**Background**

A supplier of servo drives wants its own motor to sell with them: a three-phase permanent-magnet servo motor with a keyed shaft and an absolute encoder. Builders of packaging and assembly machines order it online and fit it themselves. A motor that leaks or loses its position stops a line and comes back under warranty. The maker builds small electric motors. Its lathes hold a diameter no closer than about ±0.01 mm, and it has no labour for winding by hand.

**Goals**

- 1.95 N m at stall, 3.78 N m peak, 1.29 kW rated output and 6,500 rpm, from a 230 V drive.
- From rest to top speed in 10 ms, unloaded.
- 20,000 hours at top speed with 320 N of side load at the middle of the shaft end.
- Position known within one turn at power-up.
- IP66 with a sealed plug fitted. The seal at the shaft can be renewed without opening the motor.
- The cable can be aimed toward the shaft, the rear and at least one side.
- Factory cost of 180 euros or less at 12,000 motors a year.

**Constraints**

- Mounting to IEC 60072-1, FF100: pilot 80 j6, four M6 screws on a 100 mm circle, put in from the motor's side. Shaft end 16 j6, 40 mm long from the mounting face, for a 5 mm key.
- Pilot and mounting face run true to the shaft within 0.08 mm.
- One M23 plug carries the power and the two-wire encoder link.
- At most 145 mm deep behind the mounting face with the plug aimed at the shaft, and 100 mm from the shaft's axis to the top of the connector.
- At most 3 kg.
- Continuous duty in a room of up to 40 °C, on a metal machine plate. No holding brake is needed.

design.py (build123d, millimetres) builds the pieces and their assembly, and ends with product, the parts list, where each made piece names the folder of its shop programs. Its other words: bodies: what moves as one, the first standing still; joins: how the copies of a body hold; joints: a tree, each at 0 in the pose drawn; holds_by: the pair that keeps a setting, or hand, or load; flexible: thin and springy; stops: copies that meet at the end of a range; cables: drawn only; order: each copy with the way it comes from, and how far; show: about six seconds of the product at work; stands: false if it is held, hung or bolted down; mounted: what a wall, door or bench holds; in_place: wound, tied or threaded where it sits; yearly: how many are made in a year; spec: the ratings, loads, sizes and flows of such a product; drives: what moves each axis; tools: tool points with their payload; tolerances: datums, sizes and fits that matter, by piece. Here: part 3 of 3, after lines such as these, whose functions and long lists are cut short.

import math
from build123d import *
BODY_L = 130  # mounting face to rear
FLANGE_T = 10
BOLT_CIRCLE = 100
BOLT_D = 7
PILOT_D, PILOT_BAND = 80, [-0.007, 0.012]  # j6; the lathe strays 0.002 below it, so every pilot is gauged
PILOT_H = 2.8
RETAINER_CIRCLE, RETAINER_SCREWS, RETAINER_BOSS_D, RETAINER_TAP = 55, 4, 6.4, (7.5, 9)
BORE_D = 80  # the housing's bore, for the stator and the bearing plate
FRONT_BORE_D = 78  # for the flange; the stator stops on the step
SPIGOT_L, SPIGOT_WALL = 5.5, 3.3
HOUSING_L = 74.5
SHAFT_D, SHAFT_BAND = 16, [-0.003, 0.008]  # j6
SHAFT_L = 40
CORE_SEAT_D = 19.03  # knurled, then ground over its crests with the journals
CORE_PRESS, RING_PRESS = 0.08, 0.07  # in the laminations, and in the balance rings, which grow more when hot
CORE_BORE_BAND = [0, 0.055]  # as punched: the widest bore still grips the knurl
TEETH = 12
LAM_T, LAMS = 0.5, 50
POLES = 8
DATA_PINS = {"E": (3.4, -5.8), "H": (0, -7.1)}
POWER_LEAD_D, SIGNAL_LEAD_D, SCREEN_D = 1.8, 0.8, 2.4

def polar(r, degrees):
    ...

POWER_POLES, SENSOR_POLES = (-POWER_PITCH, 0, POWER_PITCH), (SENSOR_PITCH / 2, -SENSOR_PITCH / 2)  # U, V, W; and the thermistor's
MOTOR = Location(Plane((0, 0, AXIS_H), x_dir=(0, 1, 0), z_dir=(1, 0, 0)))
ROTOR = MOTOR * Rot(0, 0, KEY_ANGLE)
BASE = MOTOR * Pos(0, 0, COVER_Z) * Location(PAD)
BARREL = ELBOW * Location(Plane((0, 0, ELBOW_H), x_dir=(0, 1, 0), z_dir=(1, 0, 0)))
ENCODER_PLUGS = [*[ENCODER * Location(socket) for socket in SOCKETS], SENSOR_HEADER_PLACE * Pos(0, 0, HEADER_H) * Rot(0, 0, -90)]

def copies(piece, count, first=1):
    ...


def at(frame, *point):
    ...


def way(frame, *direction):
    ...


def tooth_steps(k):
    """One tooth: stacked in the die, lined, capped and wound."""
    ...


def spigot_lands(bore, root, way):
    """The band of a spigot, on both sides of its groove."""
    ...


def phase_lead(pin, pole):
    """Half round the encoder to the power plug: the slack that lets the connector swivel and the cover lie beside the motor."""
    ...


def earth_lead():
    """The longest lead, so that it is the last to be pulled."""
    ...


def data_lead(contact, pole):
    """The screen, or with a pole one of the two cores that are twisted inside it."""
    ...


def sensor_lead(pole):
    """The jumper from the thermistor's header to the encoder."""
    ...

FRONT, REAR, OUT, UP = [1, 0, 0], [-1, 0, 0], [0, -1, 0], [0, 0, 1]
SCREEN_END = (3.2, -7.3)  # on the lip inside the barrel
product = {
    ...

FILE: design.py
    # Supply: the drive, in its own cabinet, switches a 325 V bus onto pins A, B and C (5.7 A rms at full load, 14 A at the peak).
    #   Three 1 mm2 PTFE leads (19 A) take them to the power plug (23 A), whose header stands on the connection board;
    #   this joins four coils in series for each phase, in a star.
    #   The fuses, the current limit and the overload trip are the drive's. The coils' heat goes through resin and iron to housing and flange.
    # Earth: pin PE, by a 1 mm2 lead to the ring terminal on the bearing plate, under a screw of its own.
    # Encoder: the drive feeds it 7 to 12 V, 0.15 A over pins E and H, and a twisted pair in a braided screen and a 600 V jacket, to the first plug.
    #   The screen ends on the connector's barrel and on the plug's tab. The cable runs on the other side of the swivel from the phases, then behind them.
    # Thermistor: potted between two coil heads; the encoder reads it through the sensor header and a jumper. There is no brake: F, G and L are empty.
    # Stop: the drive's safe torque off takes the current from A, B and C, and the shaft coasts.
    "cables": [
        *[{"d": POWER_LEAD_D, "finish": f"{colour} plastic", "through": phase_lead(pin, pole)} for pin, colour, pole in zip("ABC", ("brown", "black", "blue"), POWER_POLES)],
        {"d": POWER_LEAD_D, "finish": "#7fb31c plastic", "through": earth_lead()},
        {"d": SCREEN_D, "finish": "grey plastic", "through": data_lead(SCREEN_END, 0)},
        *[{"d": SIGNAL_LEAD_D, "finish": f"{colour} plastic", "through": data_lead(DATA_PINS[pin], pole)} for pin, colour, pole in zip("EH", ("blue", "white"), (1, -1))],
        *[{"d": SIGNAL_LEAD_D, "finish": "red plastic", "through": sensor_lead(pole)} for pole in (1, -1)],
    ],
    "order": [
        *[{"group": f"tooth {k + 1}", "steps": tooth_steps(k)} for k in range(TEETH)],
        {"group": "board", "steps": [
            {"put": ["Connection board-1"]}, {"put": ["Power header-1", *copies("Header pin", 3)], "from": REAR, "travel": 10},
            {"put": ["Sensor header-1"], "from": REAR, "travel": 10}, {"put": ["Thermistor-1"], "from": FRONT, "travel": 10}]},
        {"group": "stator", "steps": [
            {"put": ["@tooth 1"]}, *[{"put": [f"@tooth {k + 1}"], "from": FRONT, "travel": 50} for k in range(1, TEETH)],
            {"put": ["Retaining ring-1"], "from": FRONT, "travel": 20}, {"put": ["Retaining ring-2"], "from": REAR, "travel": 20},
            {"put": ["@board"], "from": REAR, "travel": 15}]},  # over the 24 pins, down to the caps' walls
        {"group": "rotor", "steps": [
            {"put": ["Shaft-1"]}, {"put": ["Balance ring-1"], "from": REAR, "travel": 80},
            *[{"put": [name], "from": REAR, "travel": 75} for name in copies("Rotor lamination", LAMS)],  # stacked on a jig and pressed on in one stroke
            *[{"put": [f"Magnet-{k + 1}"], "from": way(ROTOR, *polar(1, 360 / POLES * k), 0), "travel": 15} for k in range(POLES)],
            {"put": ["Magnet band-1"], "in_place": "wound"},
            {"put": ["Balance ring-2"], "from": REAR, "travel": 50},
            {"put": ["Rear bearing inner ring-1", "Rear bearing outer ring-1"], "from": REAR, "travel": 35}]},
        {"group": "front end", "steps": [
            {"put": ["Front flange-1"]},
            {"put": ["Front bearing outer ring-1", "Front bearing inner ring-1"], "from": REAR, "travel": 20},
            {"put": ["Bearing retainer-1"], "from": REAR, "travel": 10}, {"put": copies("Retainer screw", RETAINER_SCREWS), "from": REAR, "travel": 15},
            {"put": ["Front O-ring-1"], "from": REAR, "travel": 20},
            {"put": ["@rotor"], "from": REAR, "travel": 70},  # a sleeve through the seal's seat backs the inner ring
            {"put": ["Shaft circlip-1"], "from": FRONT, "travel": 55}]},
        {"group": "rear end", "steps": [
            {"put": ["Bearing plate-1"]}, {"put": ["Wave spring-1"], "from": FRONT, "travel": 20}, {"put": ["Rear O-ring-1", "Bearing O-ring-1"], "from": FRONT, "travel": 15},
            {"put": ["Lead grommet-1"], "from": REAR, "travel": 15}]},
        {"group": "encoder", "steps": [
            {"put": ["Encoder case-1", "Encoder hub-1"]}, {"put": ["Torque plate-1"], "from": FRONT, "travel": 10},
            {"put": copies("Encoder screw", 2), "from": FRONT, "travel": 12}]},
        {"group": "earth screw", "steps": [{"put": ["Earth screw-1"]}, {"put": ["Earth washer-1"], "from": FRONT, "travel": 8}]},
        {"group": "insert", "steps": [
            {"put": ["Connector insert-1"]}, {"put": [*copies("Power pin", 4), *copies("Data pin", 2)], "from": way(BARREL, 0, 0, -1), "travel": 25}]},
        {"group": "connector", "steps": [
            {"put": ["Connector base-1", "Connector elbow-1", "Connector barrel-1"]}, {"put": ["Elbow screw-1"], "from": OUT, "travel": 10},
            {"put": ["Connector O-ring-1", "Lead sleeve-1"], "from": way(BASE, 0, 0, -1), "travel": 8},
            {"put": ["@insert"], "from": way(BARREL, 0, 0, 1), "travel": 25}]},  # wired on the bench: its leads go ahead of it through the elbow
        {"group": "cover", "steps": [
            {"put": ["Encoder cover-1"]}, {"put": ["@connector"], "from": OUT, "travel": 20},
            *[{"put": copies("Connector screw", 2, first), "path": [[0, -10.2, 0], [0, 0, side * 12]]} for first, side in ((1, 1), (3, -1))]]},  # they go in straight, with the elbow swung aside
        {"group": "power plug", "steps": [{"put": ["Power plug-1"]}, {"put": copies("Plug contact", 3), "from": REAR, "travel": 20}]},  # crimped on once the leads are through the cover
        {"put": ["Housing-1"]},
        {"put": ["Stator dowel-1"], "from": UP, "travel": 10},
        {"put": ["@stator"], "from": REAR, "travel": 60},  # the housing is warmed to 150 C for it; the dowel runs in the channel of the fourth tooth
        {"put": ["Front potting-1", "Rear potting-1"], "in_place": "poured"},
        {"put": ["@front end"], "from": FRONT, "travel": 100},
        {"put": copies("Housing screw", 4), "from": FRONT, "travel": 25},
        {"put": copies("Screw O-ring", 4), "from": REAR, "travel": 10},
        {"put": ["@rear end"], "from": REAR, "travel": 35},
        {"put": copies("Plate screw", 4), "from": REAR, "travel": 20},
        {"put": ["@encoder"], "from": REAR, "travel": 20},
        {"put": ["Hub screw-1"], "from": REAR, "travel": 30},
        {"put": copies("Encoder screw", 2, 3), "from": REAR, "travel": 35},
        {"put": ["Cover gasket-1"], "from": REAR, "travel": 40},
        {"put": ["Encoder plug-3"], "from": REAR, "travel": 30}, {"put": ["Encoder plug-2"], "from": way(ENCODER_PLUGS[1], 0, 0, 1), "travel": 10},
        # The wired cover now lies beside the motor, and its leads end in these two plugs and the earth terminal.
        {"put": ["@power plug"], "from": REAR, "travel": 40}, {"put": ["Encoder plug-1"], "from": way(ENCODER_PLUGS[0], 0, 0, 1), "travel": 10},
        {"put": ["Earth terminal-1"], "from": REAR, "travel": 30},
        {"put": ["@earth screw"], "from": REAR, "travel": 35},
        {"put": ["Lead clip-1"], "from": REAR, "travel": 35},
        {"put": ["Clip screw-1"], "from": REAR, "travel": 35},
        {"put": ["@cover"], "from": REAR, "travel": 60},
        {"put": copies("Cover screw", 4), "from": REAR, "travel": 55},
        {"put": ["Shaft seal case-1", "Shaft seal lip-1"], "from": FRONT, "travel": 50},
        {"put": ["Nameplate-1"], "from": UP, "travel": 10},
    ],
    "show": [{"move": {"swivel": -187}, "seconds": 1}, {"move": {"swivel": 0}, "seconds": 1}, {"move": {"shaft": 90}, "seconds": 0.6},
             {"move": {"shaft": -90}, "seconds": 0.8}, {"move": {"shaft": 1080}, "seconds": 2.6, "steady": True}],
    # The assembled motor runs true within 0.04 at the shaft's end, and 0.078 at the pilot and the mounting face.
    # The keyway is gauged to its two bands, and the closed ring of twelve teeth to +-0.02 across.
    "tolerances": {
        "Front flange": {"features": [{"at": [PILOT_D / 2, 0, PILOT_H / 2], "size": PILOT_BAND, "position": 0.03},
                                      {"at": [*polar(BOLT_CIRCLE / 2 + BOLT_D, 45), 0], "place": 0.02}, *spigot_lands(FRONT_BORE_D, -FLANGE_T, -1)]},
        "Housing": {"features": [{"at": [FRONT_BORE_D / 2, 0, -SPIGOT_L], "size": "JS7"}, {"at": [BORE_D / 2, 0, SPIGOT_L - HOUSING_L], "size": "JS7"}]},
        "Bearing plate": {"features": spigot_lands(BORE_D, 0, 1)},
        "Shaft": {"features": [{"at": [SHAFT_D / 2, 0, SHAFT_L / 2], "size": SHAFT_BAND, "position": 0.02}]},
        "Rotor lamination": {"features": [{"at": [(CORE_SEAT_D - CORE_PRESS) / 2, 0, LAM_T / 2], "size": CORE_BORE_BAND}]},
    },
    "stands": False,
    "mounted": ["Front flange-1"],
    # The mass and the shaft's side load are estimates.
    "spec": {"grams": 2600, "size": [BODY_L + SHAFT_L, None, None], "volts": 230, "watts": 1290, "ip": 66, "mates": [["Front flange-1", "PCD 100"]],
             "loads": [{"joint": "shaft", "newton_metres": 3.78}, {"on": "Shaft-1", "newtons": 320, "way": [0, 0, -1], "at": at(MOTOR, 0, 0, SHAFT_L / 2)}]},
}
